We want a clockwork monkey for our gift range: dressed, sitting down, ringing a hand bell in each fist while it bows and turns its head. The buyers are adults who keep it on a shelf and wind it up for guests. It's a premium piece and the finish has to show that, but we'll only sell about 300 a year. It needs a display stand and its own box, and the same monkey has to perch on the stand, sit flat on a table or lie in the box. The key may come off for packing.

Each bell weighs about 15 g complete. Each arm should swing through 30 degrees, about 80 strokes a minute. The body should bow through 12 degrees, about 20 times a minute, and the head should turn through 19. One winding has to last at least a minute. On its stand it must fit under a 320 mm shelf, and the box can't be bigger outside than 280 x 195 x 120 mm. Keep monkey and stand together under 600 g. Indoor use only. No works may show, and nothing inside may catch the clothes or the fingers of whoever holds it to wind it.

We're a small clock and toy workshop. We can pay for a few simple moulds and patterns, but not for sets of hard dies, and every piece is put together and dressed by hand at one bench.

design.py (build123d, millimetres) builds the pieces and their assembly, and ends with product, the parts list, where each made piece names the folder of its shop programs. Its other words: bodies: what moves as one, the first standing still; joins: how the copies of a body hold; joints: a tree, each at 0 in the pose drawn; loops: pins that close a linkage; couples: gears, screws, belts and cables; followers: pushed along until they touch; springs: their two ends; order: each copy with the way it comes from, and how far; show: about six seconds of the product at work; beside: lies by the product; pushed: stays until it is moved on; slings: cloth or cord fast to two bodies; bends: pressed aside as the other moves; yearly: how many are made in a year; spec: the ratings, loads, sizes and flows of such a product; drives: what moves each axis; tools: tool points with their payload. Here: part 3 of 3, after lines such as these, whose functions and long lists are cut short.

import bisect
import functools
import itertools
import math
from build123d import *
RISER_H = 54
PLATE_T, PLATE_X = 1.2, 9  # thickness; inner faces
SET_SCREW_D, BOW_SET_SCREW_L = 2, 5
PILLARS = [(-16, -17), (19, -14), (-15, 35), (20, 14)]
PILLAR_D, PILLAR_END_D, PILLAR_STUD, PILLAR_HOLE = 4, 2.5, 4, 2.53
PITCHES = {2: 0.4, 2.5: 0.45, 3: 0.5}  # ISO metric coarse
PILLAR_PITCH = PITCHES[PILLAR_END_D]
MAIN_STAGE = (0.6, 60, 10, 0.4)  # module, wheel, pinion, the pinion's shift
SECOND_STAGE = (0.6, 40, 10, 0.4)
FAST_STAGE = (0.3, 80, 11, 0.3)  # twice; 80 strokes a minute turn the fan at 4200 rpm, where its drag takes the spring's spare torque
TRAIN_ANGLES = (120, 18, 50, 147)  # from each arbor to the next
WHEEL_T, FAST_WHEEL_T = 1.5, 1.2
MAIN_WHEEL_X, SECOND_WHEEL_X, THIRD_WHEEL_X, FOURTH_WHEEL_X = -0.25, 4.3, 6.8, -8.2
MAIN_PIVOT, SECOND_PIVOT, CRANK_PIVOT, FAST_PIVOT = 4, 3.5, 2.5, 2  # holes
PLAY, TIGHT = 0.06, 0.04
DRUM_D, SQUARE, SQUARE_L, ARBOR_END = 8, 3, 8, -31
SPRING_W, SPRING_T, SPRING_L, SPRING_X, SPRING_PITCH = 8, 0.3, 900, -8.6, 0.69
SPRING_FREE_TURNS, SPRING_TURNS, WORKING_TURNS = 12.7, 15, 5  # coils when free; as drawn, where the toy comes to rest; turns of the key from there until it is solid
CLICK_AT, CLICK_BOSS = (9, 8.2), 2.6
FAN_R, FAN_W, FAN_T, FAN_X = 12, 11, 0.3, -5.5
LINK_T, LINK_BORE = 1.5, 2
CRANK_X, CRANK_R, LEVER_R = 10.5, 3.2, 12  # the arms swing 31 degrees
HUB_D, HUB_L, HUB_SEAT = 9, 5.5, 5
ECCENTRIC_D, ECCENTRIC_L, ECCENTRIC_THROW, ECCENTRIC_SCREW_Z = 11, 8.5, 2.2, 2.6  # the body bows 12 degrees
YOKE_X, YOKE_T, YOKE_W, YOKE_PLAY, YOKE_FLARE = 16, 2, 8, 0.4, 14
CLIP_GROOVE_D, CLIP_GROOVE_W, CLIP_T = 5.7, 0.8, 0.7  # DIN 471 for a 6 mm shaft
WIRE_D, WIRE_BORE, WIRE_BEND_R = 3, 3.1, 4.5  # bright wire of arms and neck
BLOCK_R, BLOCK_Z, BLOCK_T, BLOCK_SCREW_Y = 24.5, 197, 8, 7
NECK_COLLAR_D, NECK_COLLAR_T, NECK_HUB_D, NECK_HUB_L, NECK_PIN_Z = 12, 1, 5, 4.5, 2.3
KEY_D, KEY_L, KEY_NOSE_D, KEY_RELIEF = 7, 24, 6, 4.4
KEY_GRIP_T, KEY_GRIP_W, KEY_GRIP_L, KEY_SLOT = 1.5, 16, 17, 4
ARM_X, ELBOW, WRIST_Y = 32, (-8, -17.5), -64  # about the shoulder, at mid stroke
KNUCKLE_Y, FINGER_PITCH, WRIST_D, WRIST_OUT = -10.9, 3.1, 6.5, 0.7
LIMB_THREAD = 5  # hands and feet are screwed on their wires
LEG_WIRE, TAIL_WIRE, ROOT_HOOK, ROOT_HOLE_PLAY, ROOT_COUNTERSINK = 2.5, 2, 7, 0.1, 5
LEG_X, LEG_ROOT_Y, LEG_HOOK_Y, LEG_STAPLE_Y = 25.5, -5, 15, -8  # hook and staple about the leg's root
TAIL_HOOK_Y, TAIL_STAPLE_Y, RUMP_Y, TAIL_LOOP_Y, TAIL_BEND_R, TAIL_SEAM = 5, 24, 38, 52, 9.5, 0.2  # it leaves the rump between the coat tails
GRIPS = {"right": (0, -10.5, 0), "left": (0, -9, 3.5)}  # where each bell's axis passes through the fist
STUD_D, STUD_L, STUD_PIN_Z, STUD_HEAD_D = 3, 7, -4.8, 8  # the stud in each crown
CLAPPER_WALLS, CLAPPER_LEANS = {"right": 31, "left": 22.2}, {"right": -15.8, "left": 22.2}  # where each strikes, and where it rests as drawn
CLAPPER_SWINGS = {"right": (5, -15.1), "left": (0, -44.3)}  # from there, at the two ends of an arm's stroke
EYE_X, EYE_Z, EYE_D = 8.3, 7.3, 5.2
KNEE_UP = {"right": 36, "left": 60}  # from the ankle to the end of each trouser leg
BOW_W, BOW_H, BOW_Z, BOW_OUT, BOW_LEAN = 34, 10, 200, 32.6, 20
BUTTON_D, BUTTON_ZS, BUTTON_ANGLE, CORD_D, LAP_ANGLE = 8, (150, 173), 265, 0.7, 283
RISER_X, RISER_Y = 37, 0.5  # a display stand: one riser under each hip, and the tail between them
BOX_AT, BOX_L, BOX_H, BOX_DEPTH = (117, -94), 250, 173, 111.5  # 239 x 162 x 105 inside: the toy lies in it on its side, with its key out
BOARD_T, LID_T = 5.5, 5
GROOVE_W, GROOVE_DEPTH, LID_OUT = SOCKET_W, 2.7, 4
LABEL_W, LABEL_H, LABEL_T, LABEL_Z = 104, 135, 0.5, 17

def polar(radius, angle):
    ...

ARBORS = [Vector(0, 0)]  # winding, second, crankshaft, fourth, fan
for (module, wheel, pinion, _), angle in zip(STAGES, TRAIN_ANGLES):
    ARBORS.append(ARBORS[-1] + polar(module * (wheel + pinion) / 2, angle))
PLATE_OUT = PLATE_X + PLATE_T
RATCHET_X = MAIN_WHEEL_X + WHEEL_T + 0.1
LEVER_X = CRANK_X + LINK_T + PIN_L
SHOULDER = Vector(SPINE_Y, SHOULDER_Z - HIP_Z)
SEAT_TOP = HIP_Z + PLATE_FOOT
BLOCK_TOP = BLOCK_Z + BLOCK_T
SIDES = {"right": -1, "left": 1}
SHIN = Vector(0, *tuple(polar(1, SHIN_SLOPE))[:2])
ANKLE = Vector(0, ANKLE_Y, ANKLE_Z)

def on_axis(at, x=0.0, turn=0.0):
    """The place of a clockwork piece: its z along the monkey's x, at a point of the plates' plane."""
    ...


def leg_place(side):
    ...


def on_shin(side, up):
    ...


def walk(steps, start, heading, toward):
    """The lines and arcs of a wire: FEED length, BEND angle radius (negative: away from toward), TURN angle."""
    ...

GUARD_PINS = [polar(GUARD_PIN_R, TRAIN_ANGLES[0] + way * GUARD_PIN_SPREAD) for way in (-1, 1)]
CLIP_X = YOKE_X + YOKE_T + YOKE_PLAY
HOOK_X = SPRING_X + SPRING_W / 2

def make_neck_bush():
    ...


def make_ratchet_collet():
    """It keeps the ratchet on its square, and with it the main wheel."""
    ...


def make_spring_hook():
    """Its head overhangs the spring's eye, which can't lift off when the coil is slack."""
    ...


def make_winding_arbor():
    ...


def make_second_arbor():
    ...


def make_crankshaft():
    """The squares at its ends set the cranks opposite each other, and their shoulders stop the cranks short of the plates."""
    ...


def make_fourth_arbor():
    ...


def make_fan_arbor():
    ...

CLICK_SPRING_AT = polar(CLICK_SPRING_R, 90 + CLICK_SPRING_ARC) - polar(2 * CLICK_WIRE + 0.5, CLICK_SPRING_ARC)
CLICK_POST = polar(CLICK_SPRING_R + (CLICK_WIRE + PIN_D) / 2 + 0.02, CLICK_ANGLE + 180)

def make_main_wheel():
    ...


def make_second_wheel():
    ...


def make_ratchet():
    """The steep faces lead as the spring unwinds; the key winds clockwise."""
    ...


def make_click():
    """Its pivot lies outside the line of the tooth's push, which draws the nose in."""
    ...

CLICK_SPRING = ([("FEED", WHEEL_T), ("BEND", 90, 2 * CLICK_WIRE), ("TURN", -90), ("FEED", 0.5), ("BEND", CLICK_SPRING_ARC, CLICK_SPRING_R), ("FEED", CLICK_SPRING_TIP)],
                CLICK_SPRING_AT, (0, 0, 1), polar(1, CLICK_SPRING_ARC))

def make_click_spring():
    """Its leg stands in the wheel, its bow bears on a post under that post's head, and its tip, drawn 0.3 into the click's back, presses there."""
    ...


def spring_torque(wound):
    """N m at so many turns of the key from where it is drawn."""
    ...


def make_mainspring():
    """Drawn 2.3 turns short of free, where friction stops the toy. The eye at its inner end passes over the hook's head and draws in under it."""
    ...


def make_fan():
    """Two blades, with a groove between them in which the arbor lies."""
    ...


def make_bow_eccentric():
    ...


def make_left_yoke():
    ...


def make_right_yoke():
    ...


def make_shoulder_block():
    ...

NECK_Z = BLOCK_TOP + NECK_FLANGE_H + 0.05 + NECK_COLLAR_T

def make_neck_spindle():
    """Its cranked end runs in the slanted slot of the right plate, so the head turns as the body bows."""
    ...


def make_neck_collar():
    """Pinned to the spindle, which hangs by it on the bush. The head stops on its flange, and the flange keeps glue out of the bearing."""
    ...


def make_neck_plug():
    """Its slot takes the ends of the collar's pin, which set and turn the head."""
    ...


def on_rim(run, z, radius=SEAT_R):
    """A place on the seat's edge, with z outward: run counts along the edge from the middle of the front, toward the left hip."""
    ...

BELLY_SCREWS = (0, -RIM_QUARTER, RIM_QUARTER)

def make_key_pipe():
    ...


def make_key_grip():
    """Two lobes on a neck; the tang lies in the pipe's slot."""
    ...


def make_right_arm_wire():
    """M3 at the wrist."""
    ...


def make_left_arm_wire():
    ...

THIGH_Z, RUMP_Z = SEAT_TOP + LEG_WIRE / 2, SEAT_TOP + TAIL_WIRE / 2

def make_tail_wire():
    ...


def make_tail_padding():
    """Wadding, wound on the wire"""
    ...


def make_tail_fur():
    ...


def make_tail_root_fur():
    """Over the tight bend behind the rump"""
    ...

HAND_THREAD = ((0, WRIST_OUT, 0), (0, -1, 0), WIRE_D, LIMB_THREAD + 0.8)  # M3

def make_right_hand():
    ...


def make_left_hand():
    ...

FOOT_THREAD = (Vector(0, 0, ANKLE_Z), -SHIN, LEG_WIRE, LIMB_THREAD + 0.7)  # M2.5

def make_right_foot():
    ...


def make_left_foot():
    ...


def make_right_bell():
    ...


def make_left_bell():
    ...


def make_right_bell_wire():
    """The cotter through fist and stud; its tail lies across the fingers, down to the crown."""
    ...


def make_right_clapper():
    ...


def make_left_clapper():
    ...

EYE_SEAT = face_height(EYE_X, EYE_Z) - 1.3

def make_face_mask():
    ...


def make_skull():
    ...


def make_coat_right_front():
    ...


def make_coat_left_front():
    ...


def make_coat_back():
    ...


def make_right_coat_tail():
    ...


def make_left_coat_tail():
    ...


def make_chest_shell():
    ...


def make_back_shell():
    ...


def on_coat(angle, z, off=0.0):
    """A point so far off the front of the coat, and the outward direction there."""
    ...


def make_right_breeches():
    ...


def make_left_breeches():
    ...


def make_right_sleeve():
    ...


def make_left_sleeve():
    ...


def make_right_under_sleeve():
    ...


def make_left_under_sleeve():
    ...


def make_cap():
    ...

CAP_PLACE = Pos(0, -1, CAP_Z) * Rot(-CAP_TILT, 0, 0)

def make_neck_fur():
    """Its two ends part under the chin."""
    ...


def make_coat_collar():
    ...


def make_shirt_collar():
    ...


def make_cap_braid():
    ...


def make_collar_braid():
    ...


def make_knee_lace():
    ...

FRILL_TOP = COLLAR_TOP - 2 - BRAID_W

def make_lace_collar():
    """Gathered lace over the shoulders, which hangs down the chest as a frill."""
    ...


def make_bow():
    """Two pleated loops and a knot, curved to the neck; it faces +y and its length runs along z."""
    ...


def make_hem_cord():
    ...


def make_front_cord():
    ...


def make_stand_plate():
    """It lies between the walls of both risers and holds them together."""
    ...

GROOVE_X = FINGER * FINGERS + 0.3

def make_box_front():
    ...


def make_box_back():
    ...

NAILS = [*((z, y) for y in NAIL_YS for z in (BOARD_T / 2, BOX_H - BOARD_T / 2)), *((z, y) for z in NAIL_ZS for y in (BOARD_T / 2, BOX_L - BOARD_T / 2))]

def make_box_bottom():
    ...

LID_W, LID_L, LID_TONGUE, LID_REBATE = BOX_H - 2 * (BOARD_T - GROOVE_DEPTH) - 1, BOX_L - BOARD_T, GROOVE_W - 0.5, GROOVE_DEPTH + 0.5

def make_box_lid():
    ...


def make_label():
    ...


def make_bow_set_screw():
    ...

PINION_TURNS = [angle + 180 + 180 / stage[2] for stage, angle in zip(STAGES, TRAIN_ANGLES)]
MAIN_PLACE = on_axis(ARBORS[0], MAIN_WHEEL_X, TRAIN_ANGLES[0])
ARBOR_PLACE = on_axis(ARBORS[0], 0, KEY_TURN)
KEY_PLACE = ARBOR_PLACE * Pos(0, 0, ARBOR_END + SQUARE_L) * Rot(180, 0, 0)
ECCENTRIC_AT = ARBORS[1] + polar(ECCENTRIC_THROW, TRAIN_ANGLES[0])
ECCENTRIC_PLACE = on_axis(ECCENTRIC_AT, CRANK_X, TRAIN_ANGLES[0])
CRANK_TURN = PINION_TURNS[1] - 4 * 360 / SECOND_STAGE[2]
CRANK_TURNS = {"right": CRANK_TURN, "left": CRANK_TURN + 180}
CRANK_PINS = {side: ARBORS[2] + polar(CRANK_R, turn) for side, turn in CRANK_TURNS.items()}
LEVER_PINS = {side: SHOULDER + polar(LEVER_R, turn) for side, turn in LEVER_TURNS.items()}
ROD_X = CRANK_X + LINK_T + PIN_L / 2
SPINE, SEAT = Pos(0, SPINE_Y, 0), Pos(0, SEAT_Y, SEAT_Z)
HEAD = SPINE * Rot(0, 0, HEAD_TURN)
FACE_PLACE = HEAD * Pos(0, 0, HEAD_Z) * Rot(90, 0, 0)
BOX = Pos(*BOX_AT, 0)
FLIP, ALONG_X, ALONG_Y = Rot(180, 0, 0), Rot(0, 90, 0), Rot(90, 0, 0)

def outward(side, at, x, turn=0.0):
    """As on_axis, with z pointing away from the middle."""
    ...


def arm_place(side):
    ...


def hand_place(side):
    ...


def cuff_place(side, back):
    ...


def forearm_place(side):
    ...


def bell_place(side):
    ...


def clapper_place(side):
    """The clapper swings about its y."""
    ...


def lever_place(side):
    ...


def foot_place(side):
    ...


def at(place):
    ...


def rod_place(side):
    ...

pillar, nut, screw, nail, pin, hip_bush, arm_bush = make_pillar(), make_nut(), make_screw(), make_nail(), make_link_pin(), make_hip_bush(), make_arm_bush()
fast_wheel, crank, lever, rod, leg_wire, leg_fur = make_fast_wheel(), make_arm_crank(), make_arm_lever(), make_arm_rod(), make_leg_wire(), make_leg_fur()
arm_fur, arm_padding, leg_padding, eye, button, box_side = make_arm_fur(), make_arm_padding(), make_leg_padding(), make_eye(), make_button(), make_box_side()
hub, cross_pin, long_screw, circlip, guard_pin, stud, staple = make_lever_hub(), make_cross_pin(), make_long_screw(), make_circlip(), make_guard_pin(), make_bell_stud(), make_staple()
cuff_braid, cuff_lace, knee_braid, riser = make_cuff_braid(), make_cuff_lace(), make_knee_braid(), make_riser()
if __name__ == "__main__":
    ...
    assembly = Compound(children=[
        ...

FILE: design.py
        *[outward(side, ARBORS[0], CLIP_X + CLIP_GROOVE_W - CLIP_T) * circlip for side in SIDES],  # Circlip
        *[on_axis(where) * guard_pin for where in GUARD_PINS],  # Guard pin
        ARBOR_PLACE * make_winding_arbor(),  # Winding arbor-1
        ARBOR_PLACE * Pos(DRUM_D / 2, 0, HOOK_X) * ALONG_X * make_spring_hook(),  # Spring hook-1
        on_axis(ARBORS[0], SPRING_X) * make_mainspring(),  # Mainspring-1
        MAIN_PLACE * make_main_wheel(),  # Main wheel-1
        ARBOR_PLACE * Pos(0, 0, RATCHET_X) * make_ratchet(),  # Ratchet-1
        ARBOR_PLACE * make_ratchet_collet(),  # Ratchet collet-1
        MAIN_PLACE * Pos(*CLICK_AT, RATCHET_X - MAIN_WHEEL_X) * make_click(),  # Click-1
        MAIN_PLACE * make_click_spring(),  # Click spring-1
        on_axis(ARBORS[1], 0, PINION_TURNS[0]) * make_second_arbor(),  # Second arbor-1
        on_axis(ARBORS[1], SECOND_WHEEL_X, TRAIN_ANGLES[1]) * make_second_wheel(),  # Second wheel-1
        on_axis(ARBORS[2], 0, CRANK_TURN) * make_crankshaft(),  # Crankshaft-1
        on_axis(ARBORS[2], THIRD_WHEEL_X, TRAIN_ANGLES[2]) * fast_wheel,  # Fast wheel-1
        on_axis(ARBORS[3], 0, PINION_TURNS[2]) * make_fourth_arbor(),  # Fourth arbor-1
        on_axis(ARBORS[3], FOURTH_WHEEL_X, TRAIN_ANGLES[3]) * fast_wheel,  # Fast wheel-2
        on_axis(ARBORS[4], 0, PINION_TURNS[3]) * make_fan_arbor(),  # Fan arbor-1
        on_axis(ARBORS[4], FAN_X) * make_fan(),  # Fan-1
        KEY_PLACE * make_key_pipe(),  # Key pipe-1
        KEY_PLACE * Pos(0, KEY_GRIP_T / 2, KEY_L) * Rot(90, 0, 0) * make_key_grip(),  # Key grip-1
        ECCENTRIC_PLACE * make_bow_eccentric(),  # Bow eccentric-1
        ECCENTRIC_PLACE * Pos((SECOND_PIVOT - PLAY) / 2 - ECCENTRIC_THROW + BOW_SET_SCREW_L, 0, ECCENTRIC_SCREW_Z) * Rot(0, 90, 0) * make_bow_set_screw(),  # Bow set screw-1
        *[outward(side, ARBORS[2], CRANK_X, CRANK_TURNS[side]) * crank for side in SIDES],  # Arm crank
        *[rod_place(side) * rod for side in SIDES],  # Arm rod
        *[lever_place(side) * lever for side in SIDES],  # Arm lever
        *[lever_place(side) * hub for side in SIDES],  # Lever hub
        *[lever_place(side) * Pos(0, 0, -HUB_L / 2) * ALONG_X * cross_pin for side in SIDES],  # Cross pin
        *[clapper_place(side) * ALONG_Y * cross_pin for side in SIDES],  # Cross pin
        bell_place("left") * Pos(0, 0, STUD_PIN_Z) * ALONG_Y * cross_pin,  # Cross pin-5
        SPINE * Pos(0, 0, NECK_Z + NECK_PIN_Z) * ALONG_X * cross_pin,  # Cross pin-6
        *[outward(side, CRANK_PINS[side], CRANK_X + LINK_T) * pin for side in SIDES],  # Link pin
        *[outward(side, LEVER_PINS[side], LEVER_X) * FLIP * pin for side in SIDES],  # Link pin
        MAIN_PLACE * Pos(*CLICK_AT, WHEEL_T) * pin,  # Link pin-5
        MAIN_PLACE * Pos(CLICK_POST.X, CLICK_POST.Y, WHEEL_T) * pin,  # Link pin-6
        on_axis(ARBORS[0], -YOKE_X - YOKE_T) * make_right_yoke(),  # Right yoke-1
        on_axis(ARBORS[0], YOKE_X) * make_left_yoke(),  # Left yoke-1
        *[outward(side, SHOULDER, 0) * arm_bush for side in SIDES],  # Arm bush
        SPINE * Pos(0, 0, BLOCK_Z) * make_shoulder_block(),  # Shoulder block-1
        SPINE * Pos(0, 0, BLOCK_TOP) * make_neck_bush(),  # Neck bush-1
        make_chest_shell(),  # Chest shell-1
        make_back_shell(),  # Back shell-1
        SPINE * make_neck_spindle(),  # Neck spindle-1
        SPINE * Pos(0, 0, NECK_Z) * make_neck_collar(),  # Neck collar-1
        SPINE * Pos(0, 0, NECK_Z) * make_neck_plug(),  # Neck plug-1
        FACE_PLACE * make_face_mask(),  # Face mask-1
        FACE_PLACE * Rot(0, 180, 0) * make_skull(),  # Skull-1
        *[FACE_PLACE * Pos(way * EYE_X, EYE_Z, EYE_SEAT) * eye for way in (-1, 1)],  # Eye
        HEAD * CAP_PLACE * make_neck_fur(),  # Neck fur-1
        HEAD * CAP_PLACE * make_cap(),  # Cap-1
        HEAD * CAP_PLACE * Pos(0, 0, 1) * make_cap_braid(),  # Cap braid-1
        arm_place("right") * make_right_arm_wire(),  # Right arm wire-1
        arm_place("left") * make_left_arm_wire(),  # Left arm wire-1
        arm_place("right") * make_right_sleeve(),  # Right sleeve-1
        arm_place("left") * make_left_sleeve(),  # Left sleeve-1
        arm_place("right") * make_right_under_sleeve(),  # Right under sleeve-1
        arm_place("left") * make_left_under_sleeve(),  # Left under sleeve-1
        *[cuff_place(side, 1) * cuff_braid for side in SIDES],  # Cuff braid
        *[cuff_place(side, 1) * cuff_lace for side in SIDES],  # Cuff lace
        *[forearm_place(side) * arm_padding for side in SIDES],  # Arm padding
        *[forearm_place(side) * arm_fur for side in SIDES],  # Arm fur
        hand_place("right") * make_right_hand(),  # Right hand-1
        hand_place("left") * make_left_hand(),  # Left hand-1
        bell_place("right") * make_right_bell(),  # Right bell-1
        bell_place("left") * make_left_bell(),  # Left bell-1
        *[bell_place(side) * stud for side in SIDES],  # Bell stud
        bell_place("right") * make_right_bell_wire(),  # Right bell wire-1
        clapper_place("right") * make_right_clapper(),  # Right clapper-1
        clapper_place("left") * make_left_clapper(),  # Left clapper-1
        *[leg_place(side) * leg_wire for side in SIDES],  # Leg wire
        *[leg_place(side) * Pos(0, LEG_STAPLE_Y, THIGH_Z) * staple for side in SIDES],  # Staple
        Pos(0, TAIL_STAPLE_Y, SEAT_TOP + TAIL_WIRE - LEG_WIRE / 2) * staple,  # Staple-3
        *[on_shin(side, 0) * leg_padding for side in SIDES],  # Leg padding
        *[on_shin(side, 0) * Rot(0, 0, 90) * leg_fur for side in SIDES],  # Leg fur
        foot_place("right") * make_right_foot(),  # Right foot-1
        foot_place("left") * make_left_foot(),  # Left foot-1
        make_tail_wire(),  # Tail wire-1
        make_tail_padding(),  # Tail padding-1
        make_tail_root_fur(),  # Tail root fur-1
        make_tail_fur(),  # Tail fur-1
        make_right_breeches(),  # Right breeches-1
        make_left_breeches(),  # Left breeches-1
        *[on_shin(side, KNEE_UP[side] + 3) * knee_braid for side in SIDES],  # Knee braid
        on_shin("right", KNEE_UP["right"] + 3) * make_knee_lace(),  # Knee lace-1
        make_coat_right_front(),  # Coat right front-1
        make_coat_left_front(),  # Coat left front-1
        make_coat_back(),  # Coat back-1
        make_right_coat_tail(),  # Right coat tail-1
        make_left_coat_tail(),  # Left coat tail-1

        SPINE * Rot(0, 0, -90) * make_coat_collar(),  # Coat collar-1
        SPINE * Rot(0, 0, 90) * make_shirt_collar(),  # Shirt collar-1
        SPINE * Pos(0, 0, FRILL_TOP) * make_collar_braid(),  # Collar braid-1
        SPINE * make_lace_collar(),  # Lace collar-1
        SPINE * Pos(0, -BOW_OUT, BOW_Z) * Rot(-BOW_LEAN, 0, 0) * Plane((0, 0, 0), (0, 0, 1), (1, 0, 0)).location * make_bow(),  # Bow-1
        *[Plane(point, z_dir=out).location * button for point, out in (on_coat(BUTTON_ANGLE, z) for z in BUTTON_ZS)],  # Button
        make_hem_cord(),  # Hem cord-1
        make_front_cord(),  # Front cord-1
        *[Pos(way * RISER_X, RISER_Y, 0) * riser for way in (-1, 1)],  # Riser
        Pos(0, RISER_Y, 0) * make_stand_plate(),  # Stand plate-1
        BOX * box_side,  # Box side-1
        BOX * Pos(0, BOX_L, BOX_H) * FLIP * box_side,  # Box side-2
        BOX * Pos(0, BOARD_T, 0) * Rot(90, 0, 0) * make_box_front(),  # Box front-1
        BOX * Pos(0, BOX_L, 0) * Rot(90, 0, 0) * make_box_back(),  # Box back-1
        BOX * Rot(0, -90, 0) * make_box_bottom(),  # Box bottom-1
        BOX * Pos(GROOVE_X + 0.25, -LID_OUT, BOARD_T - GROOVE_DEPTH + LID_W) * Rot(0, 90, 0) * make_box_lid(),  # Box lid-1
        BOX * Pos(0, 0, LABEL_Z) * Rot(90, 0, 0) * make_label(),  # Label-1
        *[BOX * Rot(0, -90, 0) * Pos(*spot, LID_T) * nail for spot in NAILS],  # Nail
    ])

# ================================================================ product
SHEET_BRASS, BAR_BRASS, SHEET_STEEL, BAR_STEEL, WIRE_STEEL = "brass C260", "brass C360", "steel DC01", "free-cutting steel 11SMnPb30", "cold-heading steel C10C"
RED, BLUE, TAN, GOLD, CREAM, IRON = "#cc2420 fabric", "#3568ad fabric", "#b08a68 felt", "#b9853a fabric", "#e8d9b8 fabric", "#35302d paint"
MADE = [
    (SHEET_BRASS, "brass", ["Right plate", "Left plate", "Main wheel", "Second wheel", "Fast wheel", "Ratchet", "Fan", "Arm lever", "Right bell"]),
    (SHEET_BRASS, "#a98d5c brass", ["Left bell"]),
    (BAR_BRASS, "brass", ["Hip bush", "Arm bush", "Neck bush", "Ratchet collet", "Lever hub", "Bow eccentric", "Neck collar", "Bell stud", "Right clapper", "Left clapper"]),
    (SHEET_STEEL, "steel", ["Click", "Arm crank", "Belly shell"]),
    ("mild steel S235", "steel", ["Right yoke", "Left yoke"]),
    (BAR_STEEL, "steel", ["Winding arbor", "Second arbor", "Crankshaft", "Fourth arbor", "Fan arbor", "Link pin", "Spring hook", "Guard pin"]),
    (WIRE_STEEL, "steel", ["Pillar", "Arm rod", "Leg wire", "Tail wire", "Right bell wire", "Neck spindle", "Right arm wire", "Left arm wire"]),
    ("spring steel", "steel", ["Click spring"]),
    ("mild steel S235", "#4d5355 paint", ["Key pipe", "Key grip"]),
    ("cast iron", IRON, ["Right hand", "Left hand", "Right foot", "Left foot"]),
    ("beech", "beech", ["Seat", "Shoulder block"]),
    ("beech", IRON, ["Neck plug"]),
    ("pine", "#cf8c58 pine", ["Box side", "Box front", "Box back", "Box bottom", "Box lid"]),
    ("fabric", "#b8a888 fabric", ["Chest shell", "Back shell"]),
    ("card", "#b3bd7f card", ["Label"]),
    ("bakelite", "#74665a paint", ["Face mask", "Skull"]),
    ("fabric", TAN, ["Neck fur", "Arm fur", "Leg fur", "Tail fur", "Tail root fur"]),  # mohair plush
    ("fabric", RED, ["Coat right front", "Coat left front", "Coat back", "Right coat tail", "Left coat tail", "Coat collar", "Right sleeve", "Left sleeve", "Right under sleeve", "Left under sleeve"]),
    ("fabric", BLUE, ["Right breeches", "Left breeches"]),
    ("fabric", "#111c1e fabric", ["Cap"]),
    ("fabric", "#dcc6ae fabric", ["Shirt collar"])]
PIECES = {name: {"folder": name.lower().replace(" ", "_"), "material": material, "finish": finish} for material, finish, names in MADE for name in names}
PIECES["Pillar"] |= {"set": True, "threads": [{"male": True, "d": PILLAR_END_D, "pitch": PILLAR_PITCH, "from": [0, 0, PLATE_OUT], "to": [0, 0, PLATE_X + PILLAR_STUD]}]}
PIECES["Click spring"]["flexible"] = True


def thread(male, start, along, diameter, length):
    return {"threads": [{"male": male, "d": diameter, "pitch": PITCHES[diameter], "from": list(Vector(start)), "to": list(Vector(start) + Vector(along) * length)}]}


PIECES["Leg wire"] |= thread(True, ANKLE, -SHIN, LEG_WIRE, LIMB_THREAD)
for side, way in SIDES.items():
    PIECES[f"{side.title()} arm wire"] |= thread(True, (way * ARM_X, WRIST_Y + WRIST_OUT, ELBOW[1]), (0, -1, 0), WIRE_D, LIMB_THREAD)
    PIECES[f"{side.title()} hand"] |= thread(False, *HAND_THREAD)
    PIECES[f"{side.title()} foot"] |= thread(False, *FOOT_THREAD)
PIECES |= {
    "Screw": {"bought": "TAPPING 2.2x9.5"}, "Long screw": {"bought": "TAPPING 2.2x13"},
    "Nut": {"bought": "ISO4032 M2.5"}, "Bow set screw": {"bought": "ISO4026 M2x5"},
    "Cross pin": {"bought": "coiled spring pin ISO 8750 1 x 8", "material": "spring steel", "finish": "steel"},
    "Staple": {"bought": "wire staple 1.2 x 12, round bow, steel", "material": "steel", "finish": "zinc steel"},
    **{f"{limb} padding": {"bought": f"{form}, cut to length", "material": "felt", "finish": TAN}
       for limb, form in (("Arm", "cotton wadding roll 10 mm"), ("Leg", "cotton wadding roll 14 mm"), ("Tail", "cotton wadding strip 10 mm"))},
    "Circlip": {"bought": "circlip DIN 471 6 x 0.7", "material": "spring steel", "finish": "blackened steel", "flexible": True},
    "Nail": {"bought": "nail 1.2 x 15, flat head 2.8, steel", "material": "steel", "finish": "blackened steel"},
    "Mainspring": {"bought": "clock mainspring 8 x 0.3 x 900, loop end, 37 across when free", "material": "spring steel", "finish": "blackened steel", "flexible": True},
    "Eye": {"bought": "doll's glass eye 5 mm, yellow", "material": "glass", "finish": "#eec21c paint"},
    "Button": {"bought": "domed brass button 8 mm, flat back", "material": "brass", "finish": "brass", "grams": 0.4},
    "Bow": {"bought": "ribbon bow 34 mm", "material": "fabric", "finish": "#4b8f8f fabric"},
    **{name: {"bought": "gold braid 4 mm, cut to length", "material": "fabric", "finish": GOLD} for name in ("Cap braid", "Collar braid", "Cuff braid", "Knee braid")},
    **{name: {"bought": "gold cord 0.7 mm, cut to length", "material": "fabric", "finish": GOLD} for name in ("Hem cord", "Front cord")},
    **{name: {"bought": f"cotton lace edging {width} mm, cut to length", "material": "fabric", "finish": CREAM} for name, width in (("Cuff lace", 5), ("Knee lace", 9), ("Lace collar", 25))},
    "Riser": {"bought": "clear display riser 38 x 56 x 54", "material": "acrylic", "finish": "clear"},
    "Stand plate": {"bought": "clear acrylic plate 112 x 52 x 2, cut to size", "material": "acrylic", "finish": "clear"}}


def copies(name, *numbers):
    return [f"{name}-{n}" for n in numbers]


def ones(*names):
    return [f"{name}-1" for name in names]


def hinge(name, on, place, axis=(1, 0, 0), **more):
    return {"name": name, "type": "hinge", "on": on, "moves": name, "at": at(place), "axis": list(axis), **more}


def put(names, way=None, travel=40, **more):
    return {"put": names if isinstance(names, list) else [names], **({"from": [round(v, 5) for v in way], "travel": travel} if way else {}), **more}


def group(name, *steps):
    return {"group": name, "steps": list(steps)}


LEFT, RIGHT, UP, DOWN, FRONT, BACK = (1, 0, 0), (-1, 0, 0), (0, 0, 1), (0, 0, -1), (0, -1, 0), (0, 1, 0)
PAIRS = [("right", "Right", 1, RIGHT), ("left", "Left", 2, LEFT)]
COAT_PANELS = ones("Coat right front", "Coat left front", "Coat back", "Right coat tail", "Left coat tail")
BOX_COPIES = [*copies("Box side", 1, 2), *ones("Box front", "Box back", "Box bottom", "Label"), *copies("Nail", *range(1, 9))]
BODIES = {
    "frame": ["Seat-1"],
    "main wheel": ["Main wheel-1", "Click spring-1", *copies("Link pin", 5, 6)],
    "winding arbor": ones("Winding arbor", "Spring hook", "Ratchet", "Ratchet collet"),
    "key": ones("Key pipe", "Key grip"),
    "click": ["Click-1"],
    "second arbor": ones("Second arbor", "Second wheel", "Bow eccentric", "Bow set screw"),
    "crankshaft": ["Crankshaft-1", "Fast wheel-1", *copies("Arm crank", 1, 2), *copies("Link pin", 1, 2)],
    "fourth arbor": ["Fourth arbor-1", "Fast wheel-2"],
    "fan": ones("Fan arbor", "Fan"),
    "bow": [*ones("Right yoke", "Left yoke", "Shoulder block", "Neck bush", "Coat collar", "Shirt collar", "Collar braid", "Lace collar", "Bow", "Hem cord", "Front cord"), *COAT_PANELS,
            *copies("Arm bush", 1, 2), *ones("Chest shell", "Back shell"), *copies("Button", 1, 2), *copies("Long screw", 1, 2, 3, 4)],
    "head": [*ones("Neck spindle", "Neck collar", "Neck plug", "Face mask", "Skull", "Neck fur", "Cap", "Cap braid"), "Cross pin-6", *copies("Eye", 1, 2)],
    "right clapper": ["Right clapper-1", "Cross pin-3"],
    "left clapper": ["Left clapper-1", "Cross pin-4"],
    "lid": ["Box lid-1"]}
JOINS = [
    *(["Right plate-1", p, "stake"] for p in copies("Pillar", 1, 2, 3, 4)),
    *([p, "Winding arbor-1", "press"] for p in ones("Spring hook", "Ratchet", "Ratchet collet")),
    ["Key grip-1", "Key pipe-1", "solder"],  # silver-brazed by torch; all other solder is soft
    *([p, "Main wheel-1", "press"] for p in copies("Link pin", 5, 6)), ["Click spring-1", "Main wheel-1", "solder"], ["Second wheel-1", "Second arbor-1", "press"],
    *([p, "Right plate-1", "solder"] for p in copies("Guard pin", 1, 2)), *(["Cross pin-6", p, "press"] for p in ones("Neck spindle", "Neck collar")),
    *(["Cross pin-5", p, "press"] for p in ("Left hand-1", "Bell stud-2")), ["Right bell wire-1", "Right hand-1", "glue"],
    ["Fast wheel-1", "Crankshaft-1", "press"], ["Fast wheel-2", "Fourth arbor-1", "press"], ["Fan-1", "Fan arbor-1", "solder"], ["Neck bush-1", "Shoulder block-1", "glue"],
    ["Neck plug-1", "Neck spindle-1", "glue"], ["Face mask-1", "Neck plug-1", "glue"], ["Skull-1", "Neck plug-1", "glue"], ["Face mask-1", "Skull-1", "glue"],
    ["Neck fur-1", "Skull-1", "glue"], ["Cap-1", "Neck fur-1", "sew"], ["Cap braid-1", "Cap-1", "sew"],
    ["Tail wire-1", "Seat-1", "glue"], ["Tail padding-1", "Tail wire-1", "tie"], ["Tail fur-1", "Tail padding-1", "sew"], ["Tail root fur-1", "Tail fur-1", "sew"], ["Tail root fur-1", "Left breeches-1", "sew"],
    ["Right breeches-1", "Left breeches-1", "sew"], ["Knee lace-1", "Knee braid-1", "sew"],
    *([COAT_PANELS[a], COAT_PANELS[b], "sew"] for a, b in ((0, 1), (0, 2), (1, 2), (2, 3), (2, 4))), *([p, "Coat collar-1", "sew"] for p in COAT_PANELS[:3]),
    *([p, "Shoulder block-1", "glue"] for p in ones("Chest shell", "Back shell")), ["Chest shell-1", "Back shell-1", "sew"],
    *([p, "Chest shell-1", "sew"] for p in COAT_PANELS[:2]), ["Shirt collar-1", "Shoulder block-1", "glue"], ["Collar braid-1", "Coat collar-1", "sew"],
    ["Lace collar-1", "Coat collar-1", "sew"], ["Bow-1", "Lace collar-1", "sew"], ["Hem cord-1", "Coat right front-1", "sew"], ["Front cord-1", "Coat right front-1", "sew"],
    *([side, end, "glue"] for side in copies("Box side", 1, 2) for end in ones("Box front", "Box back")), ["Label-1", "Box front-1", "glue"],
    *([p, "Stand plate-1", "glue"] for p in copies("Riser", 1, 2)), ["Right breeches-1", "Riser-1", "rests"], ["Left breeches-1", "Riser-2", "rests"]]
JOINTS = [
    hinge("main wheel", "frame", on_axis(ARBORS[0])),
    hinge("winding arbor", "main wheel", on_axis(ARBORS[0]), range=[0, 360 * WORKING_TURNS]),
    {"name": "key", "type": "slide", "on": "winding arbor", "moves": "key", "at": at(KEY_PLACE), "axis": list(RIGHT), "range": [0, KEY_L], "comes_out": True},
    hinge("click", "main wheel", MAIN_PLACE * Pos(*CLICK_AT, 2), range=[-14, 0]),
    *(hinge(name, "frame", on_axis(where)) for name, where in zip(("second arbor", "crankshaft", "fourth arbor", "fan"), ARBORS[1:])),
    hinge("bow", "frame", on_axis(ARBORS[0])), hinge("head", "bow", SPINE * Pos(0, 0, BLOCK_TOP), UP),
    {"name": "lid", "type": "slide", "on": "frame", "moves": "lid", "at": at(BOX * Pos(GROOVE_X + 1.5, 0, BOX_H / 2)), "axis": list(FRONT), "range": [-LID_OUT, LID_L], "comes_out": True}]
BELL_PINS = {"right": "Right bell wire-1", "left": "Cross pin-5"}
LOOPS = [
    {"between": ["bow", "second arbor"], "type": "slot", "at": at(on_axis(ECCENTRIC_AT, YOKE_X + YOKE_T / 2)), "axis": [1, 0, 0], "along": [0, *list(polar(1, TRAIN_ANGLES[0]))[:2]]}]
for side, Side, n, _ in PAIRS:
    BODIES[f"{side} rod"] = [f"Arm rod-{n}"]
    BODIES[f"{side} arm"] = [*ones(*(f"{Side} {p}" for p in ("arm wire", "sleeve", "under sleeve", "hand", "bell"))), f"Link pin-{n + 2}", BELL_PINS[side],
                             *(f"{p}-{n}" for p in ("Arm lever", "Lever hub", "Cross pin", "Cuff braid", "Cuff lace", "Arm padding", "Arm fur", "Bell stud"))]
    JOINTS += [hinge(f"{side} arm", "bow", on_axis(SHOULDER, SIDES[side] * YOKE_X)), hinge(f"{side} rod", "crankshaft", rod_place(side)),
               hinge(f"{side} clapper", f"{side} arm", clapper_place(side), clapper_place(side).y_axis.direction, holds_by="load",  # its own weight swings it against the wall
                     range=[way * CLAPPER_WALLS[side] - CLAPPER_LEANS[side] for way in (-1, 1)])]
    LOOPS.append({"between": [f"{side} rod", f"{side} arm"], "at": at(on_axis(LEVER_PINS[side], SIDES[side] * ROD_X)), "axis": [1, 0, 0]})
    JOINS += [
        [f"Hip bush-{n}", f"{Side} plate-1", "solder"], [f"Arm bush-{n}", f"{Side} yoke-1", "solder"], [f"Arm crank-{n}", "Crankshaft-1", "press"], [f"Link pin-{n}", f"Arm crank-{n}", "press"],
        [f"Link pin-{n + 2}", f"Arm lever-{n}", "press"], [f"Arm lever-{n}", f"Lever hub-{n}", "solder"], [f"Eye-{n}", "Face mask-1", "glue"],
        [f"Cross pin-{n}", f"Lever hub-{n}", "press"], [f"Cross pin-{n}", f"{Side} arm wire-1", "press"], [f"Cross pin-{n + 2}", f"{Side} clapper-1", "press"],
        [f"Arm padding-{n}", f"{Side} arm wire-1", "glue"], [f"Arm fur-{n}", f"Arm padding-{n}", "glue"], [f"{Side} under sleeve-1", f"Arm fur-{n}", "sew"], [f"{Side} sleeve-1", "Coat back-1", "sew"],
        [f"{Side} under sleeve-1", f"{Side} sleeve-1", "sew"], [f"Cuff braid-{n}", f"{Side} under sleeve-1", "sew"], [f"Cuff lace-{n}", f"{Side} under sleeve-1", "sew"],
        [f"{Side} bell-1", f"Bell stud-{n}", "solder"], [f"Bell stud-{n}", f"{Side} hand-1", "glue"],
        [f"{Side} hand-1", f"{Side} arm wire-1", "glue"], [f"{Side} foot-1", f"Leg wire-{n}", "glue"],  # it locks the thread, on bare wire
        [f"Leg wire-{n}", "Seat-1", "glue"], [f"Leg padding-{n}", f"Leg wire-{n}", "glue"], [f"Leg fur-{n}", f"Leg padding-{n}", "glue"],
        [f"{Side} breeches-1", "Seat-1", "glue"], [f"{Side} breeches-1", "Belly shell-1", "glue"], [f"Knee braid-{n}", f"{Side} breeches-1", "sew"],
        [f"Button-{n}", "Coat right front-1", "glue"]]

ORDER = [
    group("right plate", put("Right plate-1"), put("Hip bush-1", RIGHT), put(copies("Pillar", 1, 2, 3, 4), LEFT), put(copies("Guard pin", 1, 2), LEFT)),
    group("main wheel", put("Main wheel-1"), put("Click-1", LEFT), put("Link pin-5", LEFT), put("Click spring-1", LEFT), put("Link pin-6", LEFT)),
    group("winding arbor", put("Winding arbor-1"), put("Spring hook-1", ARBOR_PLACE.x_axis.direction, 10), put("Mainspring-1", in_place="wound"),  # hooked on and wound up in a clamp
          put("@main wheel", LEFT), put("Ratchet-1", LEFT), put("Ratchet collet-1", LEFT)),
    group("second arbor", put("Second arbor-1"), put("Second wheel-1", LEFT)), group("fourth arbor", put("Fourth arbor-1"), put("Fast wheel-2", RIGHT)),
    group("fan", put("Fan arbor-1"), put("Fan-1", DOWN, 10)), group("crankshaft", put("Crankshaft-1"), put("Fast wheel-1", LEFT)), group("left plate", put("Left plate-1"), put("Hip bush-2", LEFT)),
    # The movement is built lying on its right plate, with the arbors standing upright; the pillars' studs enter the left plate before the pivots do.
    group("movement", put("@right plate"), put("@winding arbor", LEFT, 60), *(put(f"@{name}", LEFT) for name in ("second arbor", "fourth arbor", "fan", "crankshaft", "left plate")),
          put(copies("Nut", 1, 2, 3, 4), LEFT, 15)),
    put("Seat-1"), put(copies("Leg wire", 1, 2), UP, 30), put("Tail wire-1", path=[[0, 0, ROOT_HOOK + 3], [70, 0, 0]]), put(copies("Staple", 1, 2, 3), UP, 15),
    put("@movement", UP, 30), put(copies("Screw", 1, 2, 3, 4), UP, 15), put("Bow eccentric-1", LEFT), put("Bow set screw-1", ECCENTRIC_PLACE.x_axis.direction, 8)]
for side, Side, n, out in PAIRS:  # both cranks go on before the yokes, so that an anvil can back the far end of the shaft
    ORDER += [group(f"{side} lever", put(f"Lever hub-{n}"), put(f"Arm lever-{n}", out)),
              group(f"{side} link", put(f"Arm crank-{n}"), put(f"Arm rod-{n}", out), put(f"Link pin-{n}", out), put(f"@{side} lever", out), put(f"Link pin-{n + 2}", -Vector(out))), put(f"@{side} link", out)]
for side, Side, n, out in PAIRS:
    ORDER += [group(f"{side} yoke", put(f"{Side} yoke-1"), put(f"Arm bush-{n}", out)), put(f"@{side} yoke", out), put(f"Circlip-{n}", out, 10)]
ORDER += [put("Belly shell-1", UP, 160), *(put(f"Screw-{k}", on_rim(run, 0).z_dir, 15) for k, run in enumerate(BELLY_SCREWS, 5))]
for side, Side, n, out in PAIRS:
    ORDER += [put(f"{Side} arm wire-1", out), put(f"Cross pin-{n}", -lever_place(side).x_axis.direction, 10)]
ORDER += [
    group("shoulders", put("Shoulder block-1"), put("Neck bush-1", UP), put("Neck spindle-1", DOWN, 50), put("Neck collar-1", UP, 20), put("Cross pin-6", LEFT, 10)), put("@shoulders", UP, 70),
    put(copies("Long screw", 1, 2), RIGHT, 15), put(copies("Long screw", 3, 4), LEFT, 15), put("Chest shell-1", FRONT, 60), put("Back shell-1", BACK), put("Shirt collar-1", UP)]
for side, Side, n, out in PAIRS:
    shin = -on_shin(side, 0).z_axis.direction
    ORDER += [put(f"Leg padding-{n}", shin, 90), put(f"Leg fur-{n}", shin, 90), put(f"{Side} breeches-1", along=f"Leg fur-{n}"), put(f"{Side} foot-1", shin, 20),
              put(f"Knee braid-{n}", in_place="wound")]
ORDER += [
    put("Knee lace-1", in_place="wound"), put("Tail padding-1", in_place="wound"), *(put(name, along="Tail padding-1") for name in ones("Tail root fur", "Tail fur")),
    put("Coat left front-1", FRONT, 60), put("Coat right front-1", -hand_place("right").y_axis.direction, 60),
    put("Right coat tail-1", (-1, 1, 0), 60), put("Left coat tail-1", (1, 1, 0), 60), put("Coat back-1", BACK, 60),
    put("Coat collar-1", UP), put(copies("Button", 1, 2), FRONT), *(put(name, in_place="threaded") for name in ones("Hem cord", "Front cord"))]
for side, Side, n, out in PAIRS:
    forward, mouth, pin = -hand_place(side).y_axis.direction, bell_place(side).z_axis.direction, -bell_place(side).y_axis.direction
    ORDER += [put(f"Arm padding-{n}", forward, 50), put(f"Arm fur-{n}", forward, 50), put(f"{Side} sleeve-1", hand_place(side).z_axis.direction, 30),
              put(f"{Side} under sleeve-1", -hand_place(side).z_axis.direction, 25), put(f"{Side} hand-1", forward, 20), put(f"Cuff braid-{n}", in_place="wound"), put(f"Cuff lace-{n}", in_place="wound"),
              group(f"{side} clapper", put(f"Bell stud-{n}"), put(f"{Side} clapper-1", mouth, 10), put(f"Cross pin-{n + 2}", pin, 10)),
              group(f"{side} bell", put(f"{Side} bell-1"), put(f"@{side} clapper", mouth, 35)), put(f"@{side} bell", mouth, 10), put(BELL_PINS[side], pin, 11)]
GAZE = FACE_PLACE.z_axis.direction
ORDER += [
    *(put(name, in_place="wound") for name in ones("Collar braid", "Lace collar")), put("Bow-1", (-1, -2, 0)),
    group("head", put("Neck plug-1"), put("Skull-1", -GAZE), put("Face mask-1", GAZE), put(copies("Eye", 1, 2), GAZE), put("Neck fur-1", DOWN, 50),
          put("Cap-1", (HEAD * CAP_PLACE).z_axis.direction), put("Cap braid-1", in_place="wound")), put("@head", UP),
    group("key", put("Key pipe-1"), put("Key grip-1", RIGHT)), put("@key", RIGHT),
    group("stand", put("Stand plate-1"), put(copies("Riser", 1, 2), UP)), put("@stand", DOWN, 10),
    put("Box side-1", UP), put("Box front-1", FRONT), put("Box back-1", BACK), put("Box side-2", UP), put("Box bottom-1", RIGHT, 10), put(copies("Nail", *range(1, 9)), RIGHT, 20),
    put("Label-1", FRONT), put("Box lid-1", FRONT, BOX_L)]

product = {
    "name": "Clockwork bell-ringing monkey",
    "yearly": 300,
    "pieces": PIECES,
    "bodies": BODIES,
    "joins": JOINS,
    "joints": JOINTS,
    "loops": LOOPS,
    "couples": [  # the main wheel drives; the ratios are counted from the second arbor
        {"follows": "main wheel", "drive": "second arbor", "ratio": -MAIN_STAGE[2] / MAIN_STAGE[1], "between": ["Main wheel-1", "Second arbor-1"]},
        {"follows": "crankshaft", "drive": "second arbor", "ratio": -SECOND_STAGE[1] / SECOND_STAGE[2], "between": ["Crankshaft-1", "Second wheel-1"]},
        {"follows": "fourth arbor", "drive": "crankshaft", "ratio": -FAST_STAGE[1] / FAST_STAGE[2], "between": ["Fourth arbor-1", "Fast wheel-1"]},
        {"follows": "fan", "drive": "fourth arbor", "ratio": -FAST_STAGE[1] / FAST_STAGE[2], "between": ["Fan arbor-1", "Fast wheel-2"]}],
    "followers": [{"joint": "click", "between": ["Click-1", "Ratchet-1"], "toward": 1}, {"joint": "head", "between": ["Neck spindle-1", "Right plate-1"], "pushed": True}],
    # There are no electrics and no controller. The spring is solid 7.3 turns from free, at 0.19 N m, and the toy runs on the upper five, down to 0.06. A sixth of that, less 12% of friction,
    # reaches the second arbor: 0.028 wound, 0.018 after half the run, 0.009 at its end. The middle of the run stands for rated
    "drives": [{"joint": "second arbor", "by": ["Mainspring-1", "Main wheel-1"], "speed": 120,
                **{word: round(0.88 * spring_torque(turns) * MAIN_STAGE[2] / MAIN_STAGE[1], 3) for word, turns in (("rated", WORKING_TURNS / 2), ("peak", WORKING_TURNS))}}],
    "tools": [{"on": f"{Side} hand-1", "at": at(hand_place(side) * Pos(GRIPS[side])), "payload_kg": 0.015} for side, Side, *_ in PAIRS],
    "slings": [[f"{Side} sleeve-1", "bow", f"{side} arm"] for side, Side, *_ in PAIRS],
    "bends": [["Click spring-1", "Click-1"]],
    "springs": [{"copy": "Mainspring-1", "from": ["frame", at(on_axis(Vector(PILLARS[1]), HOOK_X))], "to": ["winding arbor", at(ARBOR_PLACE * Pos(DRUM_D / 2, 0, HOOK_X))]},
                {"copy": "Click spring-1", "from": ["main wheel", at(MAIN_PLACE * Pos(CLICK_SPRING_AT))], "to": ["click", at(MAIN_PLACE * Pos(walk(*CLICK_SPRING)[-1] @ 1))]}],
    "order": ORDER,
    "show": [{"move": {"winding arbor": 364}, "seconds": 1},
             *({"move": {"second arbor": 45 * k, **{f"{side} clapper": CLAPPER_SWINGS[side][k % 2] for side in SIDES}}, "seconds": 0.375, "steady": True} for k in range(1, 17))],
    "beside": [*BOX_COPIES, "Box lid-1"],
    "spec": {"grams": 490, "size": [None, None, RISER_H + 229],  # the mass is an estimate: the toy 450 and its stand 40, without the box
             "work": [{"drive": "second arbor", "by": "spring", "out": out, "travel": travel} for out, travel in (("bow", 12), ("head", 19), ("right arm", 30), ("left arm", 30))]}}
